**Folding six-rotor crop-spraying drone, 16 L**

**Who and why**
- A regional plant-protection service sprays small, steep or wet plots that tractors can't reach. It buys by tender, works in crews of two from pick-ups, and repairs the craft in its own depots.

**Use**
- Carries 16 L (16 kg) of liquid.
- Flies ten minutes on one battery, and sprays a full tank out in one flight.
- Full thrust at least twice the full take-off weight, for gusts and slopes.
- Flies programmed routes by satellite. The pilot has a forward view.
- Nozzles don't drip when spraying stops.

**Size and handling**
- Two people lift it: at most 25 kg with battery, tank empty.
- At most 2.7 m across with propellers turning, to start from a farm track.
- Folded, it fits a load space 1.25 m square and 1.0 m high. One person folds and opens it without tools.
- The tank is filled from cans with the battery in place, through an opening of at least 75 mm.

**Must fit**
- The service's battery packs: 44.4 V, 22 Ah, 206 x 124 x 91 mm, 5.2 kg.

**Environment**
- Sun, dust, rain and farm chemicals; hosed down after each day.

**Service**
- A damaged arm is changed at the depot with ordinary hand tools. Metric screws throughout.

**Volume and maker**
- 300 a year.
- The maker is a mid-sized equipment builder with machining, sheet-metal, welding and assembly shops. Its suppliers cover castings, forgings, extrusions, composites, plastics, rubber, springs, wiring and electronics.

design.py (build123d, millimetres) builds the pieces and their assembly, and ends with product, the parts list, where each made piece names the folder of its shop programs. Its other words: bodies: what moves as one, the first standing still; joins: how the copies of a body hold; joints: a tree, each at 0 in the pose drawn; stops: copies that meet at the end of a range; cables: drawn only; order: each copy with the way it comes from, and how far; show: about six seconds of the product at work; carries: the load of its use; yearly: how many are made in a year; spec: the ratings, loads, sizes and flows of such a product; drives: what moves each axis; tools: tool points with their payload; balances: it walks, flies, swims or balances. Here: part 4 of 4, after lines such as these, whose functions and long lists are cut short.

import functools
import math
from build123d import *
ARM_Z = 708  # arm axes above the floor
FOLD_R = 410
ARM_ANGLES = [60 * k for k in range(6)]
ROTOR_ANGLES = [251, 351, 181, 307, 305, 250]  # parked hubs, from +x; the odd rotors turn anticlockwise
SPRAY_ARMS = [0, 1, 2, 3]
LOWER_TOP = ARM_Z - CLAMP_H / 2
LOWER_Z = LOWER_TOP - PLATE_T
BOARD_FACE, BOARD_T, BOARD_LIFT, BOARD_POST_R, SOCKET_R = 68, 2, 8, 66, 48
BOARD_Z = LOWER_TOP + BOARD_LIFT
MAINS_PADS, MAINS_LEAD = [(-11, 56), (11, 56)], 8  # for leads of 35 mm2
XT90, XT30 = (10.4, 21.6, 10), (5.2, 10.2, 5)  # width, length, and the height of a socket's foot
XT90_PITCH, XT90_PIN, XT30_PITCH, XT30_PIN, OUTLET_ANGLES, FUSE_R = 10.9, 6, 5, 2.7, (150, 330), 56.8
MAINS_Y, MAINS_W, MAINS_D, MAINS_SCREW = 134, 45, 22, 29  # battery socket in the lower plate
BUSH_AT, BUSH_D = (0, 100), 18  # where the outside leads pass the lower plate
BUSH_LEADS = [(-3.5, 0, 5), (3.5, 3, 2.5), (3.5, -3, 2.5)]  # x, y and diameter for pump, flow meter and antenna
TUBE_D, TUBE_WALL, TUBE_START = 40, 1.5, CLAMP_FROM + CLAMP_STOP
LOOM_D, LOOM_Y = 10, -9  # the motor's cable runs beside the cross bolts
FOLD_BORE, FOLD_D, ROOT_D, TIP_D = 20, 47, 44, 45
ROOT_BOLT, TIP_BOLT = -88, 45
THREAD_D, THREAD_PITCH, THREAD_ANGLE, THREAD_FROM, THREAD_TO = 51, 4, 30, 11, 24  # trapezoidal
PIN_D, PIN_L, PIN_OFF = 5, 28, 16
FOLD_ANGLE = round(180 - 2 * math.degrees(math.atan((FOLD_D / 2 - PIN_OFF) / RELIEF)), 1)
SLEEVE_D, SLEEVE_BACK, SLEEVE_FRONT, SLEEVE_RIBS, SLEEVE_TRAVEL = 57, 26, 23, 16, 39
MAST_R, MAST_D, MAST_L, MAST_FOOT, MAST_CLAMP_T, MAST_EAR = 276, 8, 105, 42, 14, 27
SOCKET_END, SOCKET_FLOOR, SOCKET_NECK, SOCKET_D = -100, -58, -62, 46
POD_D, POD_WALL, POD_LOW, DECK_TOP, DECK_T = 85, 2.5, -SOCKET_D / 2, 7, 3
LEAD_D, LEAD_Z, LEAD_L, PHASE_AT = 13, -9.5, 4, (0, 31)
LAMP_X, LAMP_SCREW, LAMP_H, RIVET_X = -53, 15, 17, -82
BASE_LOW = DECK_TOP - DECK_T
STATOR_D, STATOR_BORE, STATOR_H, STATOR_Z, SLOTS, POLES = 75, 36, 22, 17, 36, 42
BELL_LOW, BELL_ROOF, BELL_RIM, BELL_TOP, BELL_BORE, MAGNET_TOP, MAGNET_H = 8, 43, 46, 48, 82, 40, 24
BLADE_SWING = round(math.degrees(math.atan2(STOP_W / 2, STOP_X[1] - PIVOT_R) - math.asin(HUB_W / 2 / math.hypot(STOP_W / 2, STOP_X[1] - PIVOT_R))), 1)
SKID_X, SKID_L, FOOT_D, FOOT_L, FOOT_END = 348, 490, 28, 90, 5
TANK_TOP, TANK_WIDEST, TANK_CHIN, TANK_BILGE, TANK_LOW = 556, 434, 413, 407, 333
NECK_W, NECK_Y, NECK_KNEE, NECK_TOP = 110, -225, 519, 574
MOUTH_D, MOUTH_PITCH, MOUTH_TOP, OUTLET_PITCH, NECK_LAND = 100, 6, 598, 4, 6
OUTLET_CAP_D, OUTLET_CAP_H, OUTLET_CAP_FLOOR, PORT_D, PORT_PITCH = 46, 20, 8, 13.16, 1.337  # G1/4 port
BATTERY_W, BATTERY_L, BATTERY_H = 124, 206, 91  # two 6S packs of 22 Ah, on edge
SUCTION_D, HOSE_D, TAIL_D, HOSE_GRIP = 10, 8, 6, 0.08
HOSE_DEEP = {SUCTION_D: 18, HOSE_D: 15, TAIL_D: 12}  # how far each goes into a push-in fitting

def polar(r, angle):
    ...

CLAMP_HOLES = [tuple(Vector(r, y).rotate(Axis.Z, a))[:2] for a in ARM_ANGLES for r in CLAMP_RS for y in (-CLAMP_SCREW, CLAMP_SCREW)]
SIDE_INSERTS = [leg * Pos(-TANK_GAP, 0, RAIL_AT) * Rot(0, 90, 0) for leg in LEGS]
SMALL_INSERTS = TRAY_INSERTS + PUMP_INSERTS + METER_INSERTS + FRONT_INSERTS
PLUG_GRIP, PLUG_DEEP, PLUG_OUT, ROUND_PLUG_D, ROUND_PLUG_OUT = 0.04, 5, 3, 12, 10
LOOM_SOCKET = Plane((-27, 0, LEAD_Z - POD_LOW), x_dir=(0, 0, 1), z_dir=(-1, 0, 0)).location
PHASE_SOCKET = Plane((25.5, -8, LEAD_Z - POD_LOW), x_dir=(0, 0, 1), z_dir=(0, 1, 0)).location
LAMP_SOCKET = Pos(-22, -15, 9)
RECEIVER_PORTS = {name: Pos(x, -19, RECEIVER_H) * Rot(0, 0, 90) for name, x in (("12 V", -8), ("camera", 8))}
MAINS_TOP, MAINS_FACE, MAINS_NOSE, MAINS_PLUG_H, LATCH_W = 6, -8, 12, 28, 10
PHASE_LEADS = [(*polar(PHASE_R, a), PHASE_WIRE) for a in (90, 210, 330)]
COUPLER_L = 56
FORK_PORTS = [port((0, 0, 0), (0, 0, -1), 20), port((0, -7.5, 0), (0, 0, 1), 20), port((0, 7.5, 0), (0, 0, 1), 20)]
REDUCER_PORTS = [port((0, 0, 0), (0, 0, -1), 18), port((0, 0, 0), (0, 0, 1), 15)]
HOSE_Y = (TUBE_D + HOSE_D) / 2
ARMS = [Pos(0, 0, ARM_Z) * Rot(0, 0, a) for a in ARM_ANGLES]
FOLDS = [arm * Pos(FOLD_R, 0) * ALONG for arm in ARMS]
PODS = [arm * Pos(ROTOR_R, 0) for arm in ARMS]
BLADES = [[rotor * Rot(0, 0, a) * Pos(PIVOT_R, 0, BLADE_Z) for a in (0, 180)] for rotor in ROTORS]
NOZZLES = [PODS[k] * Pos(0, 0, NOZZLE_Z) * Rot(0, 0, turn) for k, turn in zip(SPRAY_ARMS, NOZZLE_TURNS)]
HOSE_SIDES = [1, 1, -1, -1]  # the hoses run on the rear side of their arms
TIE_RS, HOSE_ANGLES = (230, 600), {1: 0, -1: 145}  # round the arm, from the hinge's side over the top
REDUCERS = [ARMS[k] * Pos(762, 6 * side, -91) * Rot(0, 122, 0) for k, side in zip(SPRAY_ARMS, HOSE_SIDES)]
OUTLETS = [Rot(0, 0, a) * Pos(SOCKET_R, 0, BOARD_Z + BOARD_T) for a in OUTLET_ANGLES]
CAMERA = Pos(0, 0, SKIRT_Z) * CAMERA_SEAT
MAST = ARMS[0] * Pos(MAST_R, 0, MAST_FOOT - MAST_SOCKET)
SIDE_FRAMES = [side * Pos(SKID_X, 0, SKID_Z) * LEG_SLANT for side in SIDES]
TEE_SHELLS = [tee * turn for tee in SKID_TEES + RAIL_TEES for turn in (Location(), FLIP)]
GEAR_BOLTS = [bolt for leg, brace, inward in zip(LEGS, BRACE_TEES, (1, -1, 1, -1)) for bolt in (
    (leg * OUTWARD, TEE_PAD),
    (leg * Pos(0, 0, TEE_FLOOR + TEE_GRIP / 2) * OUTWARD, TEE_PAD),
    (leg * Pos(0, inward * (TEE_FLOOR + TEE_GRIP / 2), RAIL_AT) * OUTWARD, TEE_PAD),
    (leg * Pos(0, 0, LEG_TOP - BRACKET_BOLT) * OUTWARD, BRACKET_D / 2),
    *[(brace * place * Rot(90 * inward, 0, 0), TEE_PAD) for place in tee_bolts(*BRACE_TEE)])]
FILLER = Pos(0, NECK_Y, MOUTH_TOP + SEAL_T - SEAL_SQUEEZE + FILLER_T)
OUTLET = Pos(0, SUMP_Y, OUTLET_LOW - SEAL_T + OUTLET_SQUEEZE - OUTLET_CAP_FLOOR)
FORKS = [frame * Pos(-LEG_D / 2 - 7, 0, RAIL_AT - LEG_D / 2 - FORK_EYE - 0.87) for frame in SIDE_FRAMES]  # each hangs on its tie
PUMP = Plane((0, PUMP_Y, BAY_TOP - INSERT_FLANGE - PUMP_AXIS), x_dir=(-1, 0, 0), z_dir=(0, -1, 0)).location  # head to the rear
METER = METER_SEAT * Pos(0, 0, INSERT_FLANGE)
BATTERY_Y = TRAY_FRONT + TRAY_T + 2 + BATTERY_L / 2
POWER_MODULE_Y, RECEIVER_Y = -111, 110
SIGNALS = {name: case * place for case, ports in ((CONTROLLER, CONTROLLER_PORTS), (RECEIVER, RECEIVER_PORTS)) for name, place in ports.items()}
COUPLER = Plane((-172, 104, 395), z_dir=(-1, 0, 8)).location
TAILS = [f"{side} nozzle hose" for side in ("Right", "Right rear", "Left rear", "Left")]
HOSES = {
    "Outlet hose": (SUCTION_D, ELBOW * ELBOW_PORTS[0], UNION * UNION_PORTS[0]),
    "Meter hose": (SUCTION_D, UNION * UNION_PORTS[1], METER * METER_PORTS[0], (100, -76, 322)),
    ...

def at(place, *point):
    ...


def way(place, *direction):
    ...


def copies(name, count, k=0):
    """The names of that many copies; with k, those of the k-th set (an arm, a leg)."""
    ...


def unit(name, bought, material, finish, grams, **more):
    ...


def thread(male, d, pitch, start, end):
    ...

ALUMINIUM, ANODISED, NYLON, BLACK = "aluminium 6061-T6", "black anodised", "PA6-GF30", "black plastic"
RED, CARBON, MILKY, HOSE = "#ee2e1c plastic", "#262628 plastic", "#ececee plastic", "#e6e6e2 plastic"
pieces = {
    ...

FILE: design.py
    **unit("Outlet elbow", "push-in elbow G1/4 with its sealing ring, 10 mm tube, swivelling, 10 bar", "PBT", BLACK, 22,
           threads=[thread(True, PORT_D, PORT_PITCH, (0, 0, 0), (0, 0, 7))]),
    **unit("Union elbow", "push-in union elbow, 10 mm tube, 10 bar", "PBT", BLACK, 15),
    **unit("Hose tee", "push-in tee, 8 mm tube, 10 bar", "PBT", BLACK, 15),
    **unit("Y piece", "push-in Y piece, 8 mm tube, 10 bar", "PBT", BLACK, 14),
    **unit("Reducer", "push-in reducer, 8 to 6 mm tube, 10 bar", "PBT", BLACK, 7),
    **unit("Hose clip", "ear clamp for 6 mm hose", "stainless steel", "stainless steel", 0.5),
}
for (name, (d, *_)), grams in zip(HOSES.items(), (4, 6, 10, 10, 4, 22, 4, 4, 4, 4)):
    pieces |= unit(name, f"polyurethane hose, {d} mm, 10 bar, cut to length", "TPU", HOSE, grams, tube=d)

Z, MINUS_Z = [0, 0, 1], [0, 0, -1]
bodies = {"frame": ["Lower plate-1"], "filler cap": ["Filler cap-1", "Filler seal-1", "Vent valve-1"], "pump": ["Pump rotor-1"]}
joints = [{"name": "filler cap", "type": "screw", "on": "frame", "moves": "filler cap", "at": at(FILLER, 0, 0, 0), "axis": Z,
           "pitch": MOUTH_PITCH, "range": [0, 360 * (MOUTH_TOP - NECK_TOP) / MOUTH_PITCH], "comes_out": True},
          {"name": "pump", "type": "hinge", "on": "frame", "moves": "pump", "at": at(PUMP, 0, 0, 0), "axis": way(PUMP, 0, 0, 1)}]
# the rotors' torques are 0.095 N m an ampere at 34 and at 68 A; their speed is that without load at 44.4 V
drives = [{"joint": "pump", "by": ["Pump-1", "Pump rotor-1"], "rated": 0.12, "peak": 0.25, "speed": 21000}]
joins = [["Mast clamp-1", "Inner tube-1", "clamp"], ["Flight controller-1", "Distribution board-1", "glue"],
         ["Power module-1", "Upper plate-1", "glue"],
         ["Receiver-1", "Upper plate-1", "glue"], ["Battery plug-1", "Battery socket-1", "snap"],
         ["Filler seal-1", "Filler cap-1", "press"], ["Vent valve-1", "Filler cap-1", "snap"],
         ["Plate bush-1", "Lower plate-1", "press"], ["Strainer-1", "Outlet cap-1", "press"],
         *[[f"Outlet socket-{n}", other, join] for n in (1, 2)
           for other, join in (("Distribution board-1", "solder"), (f"Outlet plug-{n}", "press"))],
         *[[f"Signal plug-{n}", "Receiver-1" if name in RECEIVER_PORTS else "Flight controller-1", "press"]
           for n, name in enumerate(SIGNALS, 1)],
         *[[name, "Upper plate-1", "press"] for name in copies("Press nut", 4)],
         *[[name, "Tank-1", "press"] for name in copies("Side insert", 4) + copies("Tank insert", len(SMALL_INSERTS))],
         *[[name, f"Skid-{i // 2 + 1}", "press"] for i, name in enumerate(copies("Foot", 4))],
         *[[name, "Battery tray-1", "glue"] for name in copies("Battery pad", 2)],
         *[[f"{name}-1", end, "press"] for name, *ends in (
             ("Outlet hose", "Outlet elbow-1", "Union elbow-1"), ("Meter hose", "Union elbow-1", "Flow meter-1"),
             ("Suction hose", "Flow meter-1", "Pump-1"),
             ("Pressure hose", "Pump-1", "Hose tee-1"), ("Left feed hose", "Hose tee-1", "Y piece-2"),
             ("Right feed hose", "Hose tee-1", "Y piece-1")) for end in ends],
         *[[f"Rail tie-{n}", f"{other}-{n}", "tie"] for n in (1, 2) for other in ("Leg rail", "Y piece")],
         *[[name, other, "tie"] for name in copies("Battery strap", 2) for other in ("Battery-1", "Battery tray-1")]]
stops, stowed = [], []
UNLOCK = -360 * SLEEVE_TRAVEL / THREAD_PITCH  # the sleeve leaves its thread after three turns and is slid the rest of the way


def parked(k, heading):
    """The turn of rotor k that lays its hub at that angle to its arm."""
    return (heading + ARM_ANGLES[k] - ROTOR_ANGLES[k] + 90) % 180 - 90


for k, (arm, fold, pod) in enumerate(zip(ARMS, FOLDS, PODS)):
    n, after = k + 1, (k + 1) % 6
    blades = copies("Clockwise blade" if k % 2 else "Anticlockwise blade", 2, k // 2)
    bodies[f"lock {n}"] = [f"Lock sleeve-{n}"]
    bodies[f"arm {n}"] = [*[f"{name}-{n}" for name in ("Fold tip", "Outer tube", "Pod mount", "Pod clamp", "Pod cover", "Speed controller",
                                                       "Pod lamp", "Lead bush", "Phase bush", "Motor base", "Stator", "Pod rivet",
                                                       "Arm plug", "Phase plug", "Lamp plug", "Hinge shim")],
                          f"Fold bolt-{2 * n}", f"Fold nut-{2 * n}", *copies("Pod clamp screw", 4, k), *copies("Cover screw", 4, k),
                          *copies("Lamp screw", 2, k), *copies("Hinge washer", 2, k), *copies("Hinge spring", 4, k),
                          *copies("Motor screw", 3, k), *copies("Bearing outer ring", 2, k)]
    bodies[f"rotor {n}"] = [*[f"{name}-{n}" for name in ("Motor bell", "Magnet ring", "Motor shaft", "Shaft washer", "Shaft screw",
                                                         "Bearing spacer", "Shim", "Propeller hub", "Hub strap")],
                            *copies("Bearing inner ring", 2, k), *copies("Hub screw", 4, k), *copies("Pivot screw", 2, k),
                            *copies("Pivot washer", 2, k), *copies("Blade washer", 2, k), *copies("Pivot shim", 2, k),
                            *copies("Pivot spring", 2, k), *copies("Hub washer", 2, k)]
    joins += [[f"Root clamp-{n}", f"Inner tube-{n}", "clamp"],
              *[[f"{name}-{n}", f"Inner tube-{n}", "press"] for name in ("Arm boot", "Tube bung")],
              [f"Fold root-{n}", f"Inner tube-{n}", "glue"], [f"Fold tip-{n}", f"Outer tube-{n}", "glue"],
              [f"Hinge pin-{n}", f"Fold root-{n}", "press"],
              [f"Pod clamp-{n}", f"Outer tube-{n}", "clamp"], [f"Speed controller-{n}", f"Pod cover-{n}", "glue"],
              [f"Stator-{n}", f"Motor base-{n}", "glue"],
              *[[name, f"Motor base-{n}", join] for name, join in zip(copies("Bearing outer ring", 2, k), ("press", "glue"))],
              [f"Motor shaft-{n}", f"Motor bell-{n}", "press"], [f"Magnet ring-{n}", f"Motor bell-{n}", "glue"],
              [f"Pod rivet-{n}", f"Outer tube-{n}", "stake"],
              *[[f"{name} plug-{n}", f"Speed controller-{n}", "press"] for name in ("Arm", "Phase", "Lamp")],
              *[[f"{name} bush-{n}", f"Pod mount-{n}", "press"] for name in ("Lead", "Phase")],
              [f"Arm fuse-{n}", "Distribution board-1", "solder"],
              [f"Motor socket-{n}", "Distribution board-1", "solder"], [f"Motor plug-{n}", f"Motor socket-{n}", "press"]]
    if k in SPRAY_ARMS:
        bodies[f"arm {n}"] += [*[f"{name}-{n}" for name in ("Rod mount", "Drop rod", "Nozzle body", "Nozzle bolt", "Nozzle nut",
                                                            "Anti-drip valve", "Tip seal", "Spray tip", "Nozzle cap",
                                                            "Reducer", "Hose clip")], *copies("Rod screw", 2, k), f"{TAILS[k]}-1",
                               f"Hose tie-{2 * n}"]
        joins += [*[[f"{TAILS[k]}-1", f"{name}-{n}", "press"] for name in ("Reducer", "Nozzle body")],
                  [f"Hose clip-{n}", f"{TAILS[k]}-1", "crimp"],
                  [f"Drop rod-{n}", f"Rod mount-{n}", "glue"], [f"Hose tie-{2 * n - 1}", f"Inner tube-{n}", "tie"],
                  [f"Hose tie-{2 * n}", f"Outer tube-{n}", "tie"]]
    # for transport the hub is turned across the arm, and both blades are swung back along it
    side = 1 if (ROTOR_ANGLES[k] + parked(k, 90) - ARM_ANGLES[k]) % 360 == 90 else -1
    stowed.append({f"rotor {n}": parked(k, 90), f"blade {n}a": 90 * side, f"blade {n}b": -90 * side})
    joints += [{"name": f"lock {n}", "type": "screw", "on": "frame", "moves": f"lock {n}", "at": at(fold, 0, 0, 0),
                "axis": way(fold, 0, 0, 1), "pitch": THREAD_PITCH, "range": [UNLOCK, 0], "comes_out": True,
                "holds_by": [f"Lock ring-{n}", f"Lock sleeve-{n}"]},
               {"name": f"fold {n}", "type": "hinge", "on": "frame", "moves": f"arm {n}", "at": at(fold, PIN_OFF, 0, 0), "axis": Z,
                "range": [0, FOLD_ANGLE], "holds_by": [f"Hinge washer-{2 * n}", f"Fold root-{n}"],  # 1.8 N m, or 4.4 N at the pod
                "after": {f"lock {n}": UNLOCK, **stowed[k], f"rotor {after + 1}": parked(after, -60)}},
               {"name": f"rotor {n}", "type": "hinge", "on": f"arm {n}", "moves": f"rotor {n}", "at": at(pod, 0, 0, STATOR_Z), "axis": Z}]
    stops += [{"joint": f"fold {n}", "at": end, "between": [f"Fold tip-{n}", f"Fold root-{n}"]} for end in (0, FOLD_ANGLE)]
    drives.append({"joint": f"rotor {n}", "by": [f"Stator-{n}", f"Magnet ring-{n}"], "rated": 3.2, "peak": 6.5, "speed": 26600})
    for i, (letter, place) in enumerate(zip("ab", BLADES[k])):
        name = f"blade {n}{letter}"
        bodies[name] = [blades[i]]
        joints.append({"name": name, "type": "hinge", "on": f"rotor {n}", "moves": name, "at": at(place, 0, 0, 0), "axis": Z,
                       "range": [-BLADE_SWING, BLADE_SWING],
                       "holds_by": [f"Blade washer-{2 * k + i + 1}", blades[i]]})
        stops += [{"joint": name, "at": end, "between": [blades[i], f"Propeller hub-{n}"]} for end in (-BLADE_SWING, BLADE_SWING)]


# ---------------------------------------------------------------- leads and hoses
# Rails:  44.4 V (36 to 50.4), 110 A in hover, 204 A rated, 408 A peak: battery (550 A) > 35 mm2 leads and the latched anti-spark
#         plug (300 A, 500 A peak; the hard stop) > distribution board > six 80 A fuses
#         > six XT90 (90 A peak) > arm cables (2 x 4 mm2 and a signal pair
#         in a silicone sheath) > speed controllers (80 A) > stators (34 A rated, 68 A peak) by three phase wires, and pod lamps at 5 V;
#         > 5 A fuse > XT30 > pump (1.7 A at 36 V);  > 3.15 A fuse > XT30 > power module. All fuses break 1500 A of direct current.
#         5 V, 3 A from the power module: flight controller, and through it antenna and flow meter.
#         12 V, 2 A from the power module: receiver, and through it the camera and its lamps.
# Signals: flight controller > each speed controller and the pump (pulses of 1.1 to 1.9 ms);
#          antenna, flow meter and receiver > flight controller.
#          The motors have no brakes or encoders; the stop command comes by radio and cuts all pulses.
# The motors' common rail has no fuse, whose blowing would drop the craft: the battery's own protection and the controllers' current
# limits guard it. Each arm's branch has its own fuse, so that a short there costs one rotor.
# A grey or black lead is a sheathed cable of several cores; one that leaves a unit without a plug is that unit's own.
def run(d, finish, *spots):
    """A lead through (body, point) or (body, point, direction); where none is given it heads from the spot before to the spot after."""
    through = []
    for i, (body, point, *given) in enumerate(spots):
        here = Vector(point)
        ways = [(b - a).normalized() for a, b in ((Vector(spots[max(i - 1, 0)][1]), here),
                                                  (here, Vector(spots[min(i + 1, len(spots) - 1)][1]))) if (b - a).length]
        heading = Vector(given[0]) if given else sum(ways, Vector())
        through.append([body, [round(v, 2) for v in here], [round(v, 3) for v in heading.normalized()]])
    return {"d": d, "finish": finish, "through": through}


def on(body, place, *points):
    """Spots given in a place's coordinates, each (x, y, z) or (x, y, z, direction)."""
    return [(body, at(place, *p[:3]), *[way(place, *d) for d in p[3:]]) for p in points]


def fixed(*points):
    return on("frame", Location(), *points)


def mouth(body, place, sense):
    """A hose's end in a fitting: its two spots, leaving (1) or entering (-1)."""
    return on(body, place, (0, 0, -HOSE_DEEP[HOSE_D], (0, 0, sense)), (0, 0, 6, (0, 0, sense)))[::sense]


X, MINUS_X, Y, MINUS_Y = (1, 0, 0), (-1, 0, 0), (0, 1, 0), (0, -1, 0)
RED_WIRE, BLACK_WIRE, GREY_WIRE = "red rubber", "black rubber", "grey rubber"
BOARD_TOP = BOARD_Z + BOARD_T
PLUG_TOP = BOARD_TOP + 3 * XT90[2] - ARM_Z
PHASE_TURN = Rot(0, 0, 25)
PHASE_BEND = Pos(*PHASE_AT, LEAD_Z - 1) * PHASE_TURN.inverse() * Pos(13.5, 0) * Rot(0, -90, 0)
OUTLET_TOP = 3 * XT30[2]

# two loose turns in the outer tube hold 55 mm of slack; a full fold draws 38
SLACK = [(FOLD_R + 96 + 25 * i, *polar(-12.5, 90 * i), (25, *polar(-20 if i % 8 else -16, 90 * i + 90))) for i in range(9)]


def plugged(name, sense=-1):
    """A lead's end in a signal plug, entering (-1) or leaving (1)."""
    return on("frame", SIGNALS[name], (0, 0, PLUG_OUT, (0, 0, sense)))


cables = []
for k, (arm, pod) in enumerate(zip(ARMS, PODS)):
    outer, controller, in_fold = f"arm {k + 1}", pod * Pos(0, 0, POD_LOW), (LOOM_D - FOLD_BORE) / 2 + 0.5
    cables += [run(4, finish, *on("frame", arm, (SOCKET_R, side * XT90_PITCH / 2, PLUG_TOP, Z), (60, 4.5 * side - 1, PLUG_TOP + 12, (5, -1, 0)),
                                  (TUBE_START, LOOM_Y + 2.2 * side, 1, X))) for side, finish in ((1, RED_WIRE), (-1, BLACK_WIRE))]
    cables += [run(2.5, GREY_WIRE, *plugged(outer, 1), *on("frame", arm, (52, -1, 33, X), (TUBE_START, LOOM_Y, 3.6, X))),
               run(LOOM_D, BLACK_WIRE, *on("frame", arm, *[(r, LOOM_Y, 0, X) for r in (TUBE_START, FOLD_R + ROOT_BOLT)],
                                           (FOLD_R - 20, in_fold, 0, X)),
                   *on(outer, arm, (FOLD_R + 20, in_fold, 0, X), (FOLD_R + TIP_BOLT, LOOM_Y, 0, X), *SLACK),
                   *on(outer, pod, (SOCKET_FLOOR - 3, 0, LEAD_Z, X)), *on(outer, controller * LOOM_SOCKET, (0, 0, ROUND_PLUG_OUT, MINUS_Z)))]
    cables += [run(d, BLACK_WIRE, *on(outer, controller * PHASE_SOCKET * PHASE_TURN, (x, y, ROUND_PLUG_OUT, Z)),
                   *on(outer, pod * PHASE_BEND * PHASE_TURN, (x, y, 0, Z)),
                   *on(outer, pod * Pos(PHASE_AT), (x, y, BASE_LOW - 1, Z), (x, y, STATOR_Z - 2.5, Z))) for x, y, d in PHASE_LEADS]
    cables += [run(1.2, finish, *on(outer, pod, (LAMP_X, y, POD_LOW, Z), (LAMP_X, y, -19.3, Z), (LAMP_X + 4, y, -15.2, X),
                                    (-41, y, -15.2, X), (-35 + y, -9, -15), (-29, y - 15, -5, X)),
                   *on(outer, controller * LAMP_SOCKET, (0, y, PLUG_OUT, MINUS_Z))) for y, finish in ((0.7, RED_WIRE), (-0.7, BLACK_WIRE))]
for (x, y), finish in zip(MAINS_PADS, (BLACK_WIRE, RED_WIRE)):
    rear, outlet = MAINS_Y + MAINS_D / 2, LOWER_Z + MAINS_FACE - MAINS_PLUG_H + 8
    cables += [run(11, finish, *fixed((x, BATTERY_Y + BATTERY_L / 2, outlet - 72, Y), (x, rear, outlet - 72, Y),
                                      (x, rear + 36, outlet - 36, Z), (x, rear, outlet, MINUS_Y))),
               run(11, finish, *fixed((x, MAINS_Y, LOWER_Z + MAINS_TOP, Z), (x, (MAINS_Y + y) / 2, 727.5, MINUS_Y), (x, y, BOARD_TOP, MINUS_Z)))]


def up_through_bush(lead):
    x, y, _ = BUSH_LEADS[lead]
    return [(BUSH_AT[0] + x, BUSH_AT[1] + y, z, Z) for z in (LOWER_Z - 3, LOWER_TOP + 3)]


PUMP_SPLIT = (-32, 52, 727, (-1, -3, 0.4))  # where the pump's cable parts into its supply and its pulses
MODULE_FACE = POWER_MODULE_Y + 26.75
cables += [
    run(5, BLACK_WIRE, *on("frame", PUMP, (12, -12, -79, MINUS_Z)), *fixed((-45, 194, 380), (-92, 176, 372), (-118, 154, 342), (-146, 122, 326)),
        *on("frame", COUPLER, (0, 0, -COUPLER_L / 2, Z), (0, 0, COUPLER_L / 2, Z)),
        *fixed((-176, 100, 480), (-130, 100, 615), (-75, 100, 659), (-24, 100, 660, X),
               *up_through_bush(0), (-16, 84, 714), PUMP_SPLIT)),
    run(3, RED_WIRE, *fixed(PUMP_SPLIT), *on("frame", OUTLETS[0], (0, 0, OUTLET_TOP, MINUS_Z))),
    run(2, GREY_WIRE, *fixed(PUMP_SPLIT, (-22, 24, 730)), *plugged("pump")),
    run(2.5, BLACK_WIRE, *on("frame", METER, (15, 0, 20, X)),
        *fixed((140, 16, 352), (166, 68, 384), (186, 95, 440), (150, 100, 570), (115, 102, 640), (68, 103, 662), (25, 103, 663, MINUS_X),
               *up_through_bush(1), (1.5, 60, 722), (7, 30, 730)), *plugged("meter")),
    run(2.5, BLACK_WIRE, *on("frame", MAST, (-12, 0, MAST_L, MINUS_Z), (-8, -4, 50), (-12, -12, 10), (-24, -22, -15), (-62, -22, -46)),
        *fixed((160, -6, 666), (100, 24, 668), (30, 88, 665), *up_through_bush(2), (-1.5, 58, 718), (2, 20, 732)), *plugged("antenna")),
    run(3, RED_WIRE, *on("frame", OUTLETS[1], (0, 0, OUTLET_TOP, Z)), *fixed((36, -36, 738), (10, -62, 746), (8, MODULE_FACE, 744, MINUS_Y))),
    run(3, GREY_WIRE, *fixed((0, MODULE_FACE, 743, Y), (4, -42, 738)), *plugged("power")),
    run(2.5, RED_WIRE, *fixed((-8, MODULE_FACE, 746, Y), (-8, 0, 758), (-8, 76, 765)), *plugged("12 V")),
    run(2.5, GREY_WIRE, *fixed((0, RECEIVER_Y - 25, 742, MINUS_Y), (-5, 42, 740)), *plugged("receiver")),
    run(3, BLACK_WIRE, *on("frame", CAMERA, (0, 0, 0, MINUS_Z), (0, 0, -20, MINUS_Z)),
        *fixed((-6, -85, 716), (-12, -55, 740), (4, 0, 764), (8, 76, 766)), *plugged("camera")),
]
# a hose on the hinge's side bows out as its arm folds; one on the far side lies high on the arm, and slips over the joint
HOSE_BOWS = {1: (14, 0), -1: (-5, 21)}
for k, side, end in zip(SPRAY_ARMS, HOSE_SIDES, REDUCERS):
    outer, rear, (y, z), (bow, lift) = f"arm {k + 1}", k in (1, 2), polar(HOSE_Y, HOSE_ANGLES[side]), HOSE_BOWS[side]
    branch = FORKS[side < 0] * FORK_PORTS[1 + (rear == (side > 0))]
    rise = [(145, 16, 570), (112, 70, 636), (85, 135, 652), (62, 172, 680)] if rear else [(150, -4, 560), (148, 8, 630), (182, 28, 680)]
    cables += [run(HOSE_D, HOSE, *mouth("frame", branch, 1), *fixed(*[(side * x, *rest) for x, *rest in rise]),
                   *on("frame", ARMS[k], (TIE_RS[0], y, z, X), (FOLD_R - 75, y + bow, z + lift)),
                   *on(outer, ARMS[k], (FOLD_R + 75, y + bow, z + lift), (TIE_RS[1], y, z, X), (660, side * (HOSE_Y + 3), z - 20)),
                   *mouth(outer, end * REDUCER_PORTS[0], -1))]


# ---------------------------------------------------------------- order of assembly
def put(names, source=None, travel=30, **more):
    return {"put": [names] if isinstance(names, str) else names, **({"from": list(source), "travel": travel} if source else {}), **more}


def built(name, steps, source, travel, **more):
    return [{"group": name, "steps": steps}, put("@" + name, source, travel, **more)]


def gear_bolts(leg, *which):
    """Some of a leg's six cross bolts, each with its nut."""
    return [put(f"{name}-{6 * leg + i + 1}", way(GEAR_BOLTS[6 * leg + i][0], 0, 0, sense), travel) for i in which
            for name, sense, travel in (("Gear bolt", 1, 40), ("Gear nut", -1, 8))]


def tee_shells(tee):
    return [put(f"Tee shell-{i + 1}", way(TEE_SHELLS[i], 0, 1, 0), 15) for i in (2 * tee, 2 * tee + 1)]


def tank_steps():
    bilge = way(METER, 0, 0, 1)
    return [put("Tank-1"), *[put(f"Side insert-{i + 1}", way(place, 0, 0, 1), 16) for i, place in enumerate(SIDE_INSERTS)],
            *[put(f"Tank insert-{i + 1}", way(place, 0, 0, 1), 16) for i, place in enumerate(SMALL_INSERTS)],
            *built("outlet", [put("Outlet cap-1"), put("Strainer-1", Z, 15)], MINUS_Z, 40, lead=OUTLET_PITCH, at=at(OUTLET, 0, 0, 0)),
            put("Outlet elbow-1", MINUS_Z, 12),
            put("Flow meter-1", bilge), put(copies("Meter screw", 2), bilge), put(["Pump-1", "Pump rotor-1"], MINUS_Z, 75),
            put(copies("Pump screw", 4), MINUS_Z, 75),
            put("Battery tray-1", Z), put(copies("Tray screw", 4), Z, 18), put(copies("Battery pad", 2), Z, 10),
            *built("filler", [put("Filler cap-1"), put("Filler seal-1", MINUS_Z), put("Vent valve-1", Z, 12)], Z, 30,
                   lead=MOUTH_PITCH, at=at(FILLER, 0, 0, 0))]


def side_steps(s):
    frame, legs = SIDE_FRAMES[s], (2 * s, 2 * s + 1)
    up, down, ends = way(frame, 0, 0, 1), way(frame, 0, 0, -1), (way(frame, 0, -1, 0), way(frame, 0, 1, 0))
    skid = [put(f"Skid-{s + 1}")]
    steps = [put(f"Leg rail-{s + 1}")]
    for leg, end in zip(legs, ends):
        skid += [*tee_shells(leg), *gear_bolts(leg, 0), put(f"Foot-{leg + 1}", end, FOOT_L)]
        steps += [*tee_shells(leg + 4), *gear_bolts(leg, 2), put(f"Leg-{leg + 1}", down, 260),
                  put(f"Left brace shell-{leg + 1}", ends[1], 15), put(f"Right brace shell-{leg + 1}", ends[0], 15), *gear_bolts(leg, 4),
                  put(f"Leg bracket-{leg + 1}", up, 40), *gear_bolts(leg, 3)]
    return steps + built(f"skid {s + 1}", skid, down, 30) + [step for leg in legs for step in gear_bolts(leg, 1)]


def deck_steps():
    board = [put("Distribution board-1"), put(copies("Motor socket", 6) + copies("Outlet socket", 2) + copies("Arm fuse", 6), Z), put("Flight controller-1", Z)]
    return [put("Lower plate-1"), put(copies("Root clamp", 6), Z), put(copies("Lower plate screw", len(CLAMP_HOLES)), MINUS_Z, 12),
            put("Plate bush-1", Z, 8),
            put("Battery socket-1", MINUS_Z, 15), put(copies("Socket screw", 2), Z, 15), put(copies("Socket nut", 2), MINUS_Z, 10),
            put(copies("Board post", 4), Z, 12), put(copies("Post screw", 4), MINUS_Z, 10), *built("board", board, Z, 60),
            put(copies("Board screw", 4), Z, 10)]


def arm_steps(k):
    """The arm's cable is drawn in from the root, slim plug first, before the pod goes on. Each bush follows its plug,
    and the cover shuts the tub once all three leads are in it."""
    n, out, back = k + 1, way(ARMS[k], 1, 0, 0), way(ARMS[k], -1, 0, 0)
    races = [[f"Bearing outer ring-{2 * k + i}", f"Bearing inner ring-{2 * k + i}"] for i in (1, 2)]
    bell = [put(f"Motor bell-{n}"), put(f"Magnet ring-{n}", MINUS_Z), put(f"Motor shaft-{n}", Z, 48)]
    motor = [put(f"Motor base-{n}"), put(races[0], MINUS_Z, 10), put(f"Bearing spacer-{n}", Z, 35), put(races[1], Z, 16),
             put(f"Stator-{n}", Z), put(f"Shim-{n}", Z, 10), *built(f"bell {n}", bell, Z, 42),
             put(f"Shaft washer-{n}", MINUS_Z, 6), put(f"Shaft screw-{n}", MINUS_Z, 15)]
    cover = [put(f"Pod cover-{n}"), put(f"Speed controller-{n}", Z), put(f"Arm plug-{n}", back, 8),
             put(f"Phase plug-{n}", way(ARMS[k], 0, 1, 0), 8), put(f"Lamp plug-{n}", Z, 8)]
    pod = [put(f"Pod mount-{n}"), *built(f"motor {n}", motor, Z, 18), put(copies("Motor screw", 3, k), MINUS_Z, 35),
           put(f"Phase bush-{n}", MINUS_Z, 6), put(f"Pod lamp-{n}", MINUS_Z), put(copies("Lamp screw", 2, k), MINUS_Z),
           put(f"Lead bush-{n}", back, 20)]
    tongue = [put(f"Fold tip-{n}"), put(f"Hinge shim-{n}", Z, 25), *[put(name, Z, 25) for name in copies("Hinge spring", 4, k)],
              put(f"Hinge washer-{2 * n}", Z, 25), put(f"Hinge washer-{2 * n - 1}", MINUS_Z, 25)]
    return [put(f"Fold root-{n}"), put(f"Lock ring-{n}", in_place="opened"),
            *built(f"tongue {n}", tongue, out, 15), put(f"Hinge pin-{n}", Z, 35),
            put(f"Lock sleeve-{n}", back, 124, lead=THREAD_PITCH, at=at(FOLDS[k], 0, 0, 0)),
            put(f"Inner tube-{n}", back, 90), put(f"Outer tube-{n}", out, 45), put(copies("Fold bolt", 2, k), Z, 55),
            put(copies("Fold nut", 2, k), MINUS_Z, 10), put(f"Tube bung-{n}", back, 15),
            *([put("Mast clamp-1", back, 200), put("Mast clamp screw-1", Z, 20)] if k == 0 else []), put(f"Arm boot-{n}", back, 100),
            *built(f"pod {n}", pod, out, 55), put(f"Pod rivet-{n}", MINUS_Z, 12), put(f"Pod clamp-{n}", Z),
            put(copies("Pod clamp screw", 4, k), Z, 25),
            *built(f"cover {n}", cover, MINUS_Z, 25), put(copies("Cover screw", 4, k), MINUS_Z, 12)]


def nozzle_steps(k):
    n, nozzle = k + 1, NOZZLES[k]
    return [*built(f"rod {n}", [put(f"Rod mount-{n}"), put(f"Drop rod-{n}", MINUS_Z, 55)], MINUS_Z, 20),
            put(copies("Rod screw", 2, k), MINUS_Z, 80), put(f"Nozzle body-{n}", MINUS_Z),
            put(f"Nozzle bolt-{n}", way(nozzle, 0, 1, 0)), put(f"Nozzle nut-{n}", way(nozzle, 0, -1, 0), 10),
            put(f"Hose clip-{n}", Z, 20), put(f"Anti-drip valve-{n}", way(nozzle, -1, 0, 0), 14), put(f"Tip seal-{n}", MINUS_Z, 10),
            put(f"Spray tip-{n}", MINUS_Z, 10), put(f"Nozzle cap-{n}", MINUS_Z)]


order = [{"group": "tank", "steps": tank_steps()}, put("@tank")]
for s, source in enumerate((X, MINUS_X)):
    legs = (2 * s, 2 * s + 1)
    order += [put(copies("Tank spacer", 2, s), way(SIDE_FRAMES[s], 1, 0, 0), 10), *built(f"side {s + 1}", side_steps(s), source, 40),
              put(copies("Tank bolt", 2, s), way(SIDE_FRAMES[s], 1, 0, 0), 55),
              *([] if s else [put(copies("Cross brace", 2), MINUS_X)]), *[step for leg in legs for step in gear_bolts(leg, 5)]]
order += [*built("deck", deck_steps(), Z, 40), put(copies("Bracket bolt", 8), Z, 60), put(copies("Bracket nut", 8), MINUS_Z, 8)]
order += [*built("top", [put("Upper plate-1"), put(copies("Press nut", 4), MINUS_Z, 5)], Z, 30),
          put(copies("Upper plate screw", len(CLAMP_HOLES)), Z, 12), put("Skirt gasket-1", Z, 80),
          *built("skirt", [put("Skirt-1"), put(["Camera-1", "Camera lens-1", *copies("Camera lamp", 2)], MINUS_Y),
                           put(copies("Camera screw", 2), way(CAMERA, 0, 0, -1), 12)], Z, 80),
          put(copies("Canopy post", 4), Z, 12)]
for k in range(6):
    order += [*built(f"arm {k + 1}", arm_steps(k), way(ARMS[k], 1, 0, 0), 80), put(f"Root bolt-{k + 1}", Z, 55),
              put(copies("Pinch screw", 2, k), Z, 45)]
order += [put(copies("Motor plug", 6) + copies("Outlet plug", 2), Z, 12), put(["Power module-1", "Receiver-1"], Z),
          put(copies("Signal plug", len(SIGNALS)), Z, 8),
          put("Canopy gasket-1", Z), put("Canopy-1", Z, 40), put(copies("Canopy washer", 4), Z, 35), put(copies("Canopy screw", 4), Z, 35),
          put("Antenna mast-1", Z, 15), put("Satellite antenna-1", Z, 15), put(copies("Mast screw", 2), Y, 12)]
for k in SPRAY_ARMS:
    order += [*nozzle_steps(k), put(f"Reducer-{k + 1}", MINUS_Z)]
order += [put(["Union elbow-1", "Hose tee-1"], MINUS_Z), *[put(f"Y piece-{s + 1}", way(SIDE_FRAMES[s], 0, 0, -1)) for s in (0, 1)],
          put([f"{name}-1" for name in HOSES], in_place="threaded"), put("Pump coupler-1", MINUS_Z),
          put(copies("Hose tie", 8) + copies("Rail tie", 2), in_place="tied"),
          put("Battery-1", Y, 220), put(copies("Battery strap", 2), in_place="threaded"), put("Battery plug-1", MINUS_Z, 14),
          put(copies("Propeller hub", 6), Z, 10), put(copies("Hub screw", 24), Z, 12), put(copies("Hub washer", 12), Z, 18),
          put(copies("Anticlockwise blade", 6) + copies("Clockwise blade", 6), Z, 18), put(copies("Blade washer", 12), Z, 10),
          put(copies("Pivot shim", 12), Z, 10), put(copies("Pivot spring", 12), Z, 10),
          put(copies("Hub strap", 6), Z, 10), put(copies("Pivot washer", 12), Z, 5),
          put(copies("Pivot screw", 12), Z, 15)]

packed = {name: value for k in range(6) for name, value in (stowed[k] | {f"lock {k + 1}": UNLOCK}).items()}
show = [{"move": packed, "seconds": 0.8}, {"move": {f"fold {k + 1}": FOLD_ANGLE for k in range(6)}, "seconds": 1.1},
        {"move": {f"fold {k + 1}": 0 for k in range(6)}, "seconds": 1.1},
        {"move": dict.fromkeys(packed, 0), "seconds": 0.8},
        {"move": {"pump": 2880, **{f"rotor {k + 1}": -2160 if k % 2 else 2160 for k in range(6)}}, "seconds": 3, "steady": True}]

PAYLOAD = 16
product = {
    "name": "Folding six-rotor crop-spraying drone, 16 L", "yearly": 300, "pieces": pieces, "bodies": bodies, "joins": joins,
    "joints": joints, "stops": stops, "drives": drives,
    "cables": cables, "order": order, "show": show, "balances": True,  # it flies
    "tools": [{"on": "Tank-1", "at": [0, 0, TANK_WIDEST], "payload_kg": PAYLOAD}],
    "carries": [{"on": ["Tank-1"], "newtons": round(9.81 * PAYLOAD)}],
    "spec": {"grams": 21000, "volts": 44.4, "watts": 4900, "run_hours": 0.17,
             # the liquid's way as far as the Y pieces; from there on the hoses are listed with the cables
             "flows": [{"of": "water", "in": [0, NECK_Y, NECK_TOP], "out": at(fork, 0, 0, -6), "bore": 4} for fork in FORKS],
             "loads": [{"on": f"Propeller hub-{k + 1}", "newtons": 147, "way": Z, "at": at(PODS[k], 0, 0, BELL_TOP)} for k in (0, 4)]},
}
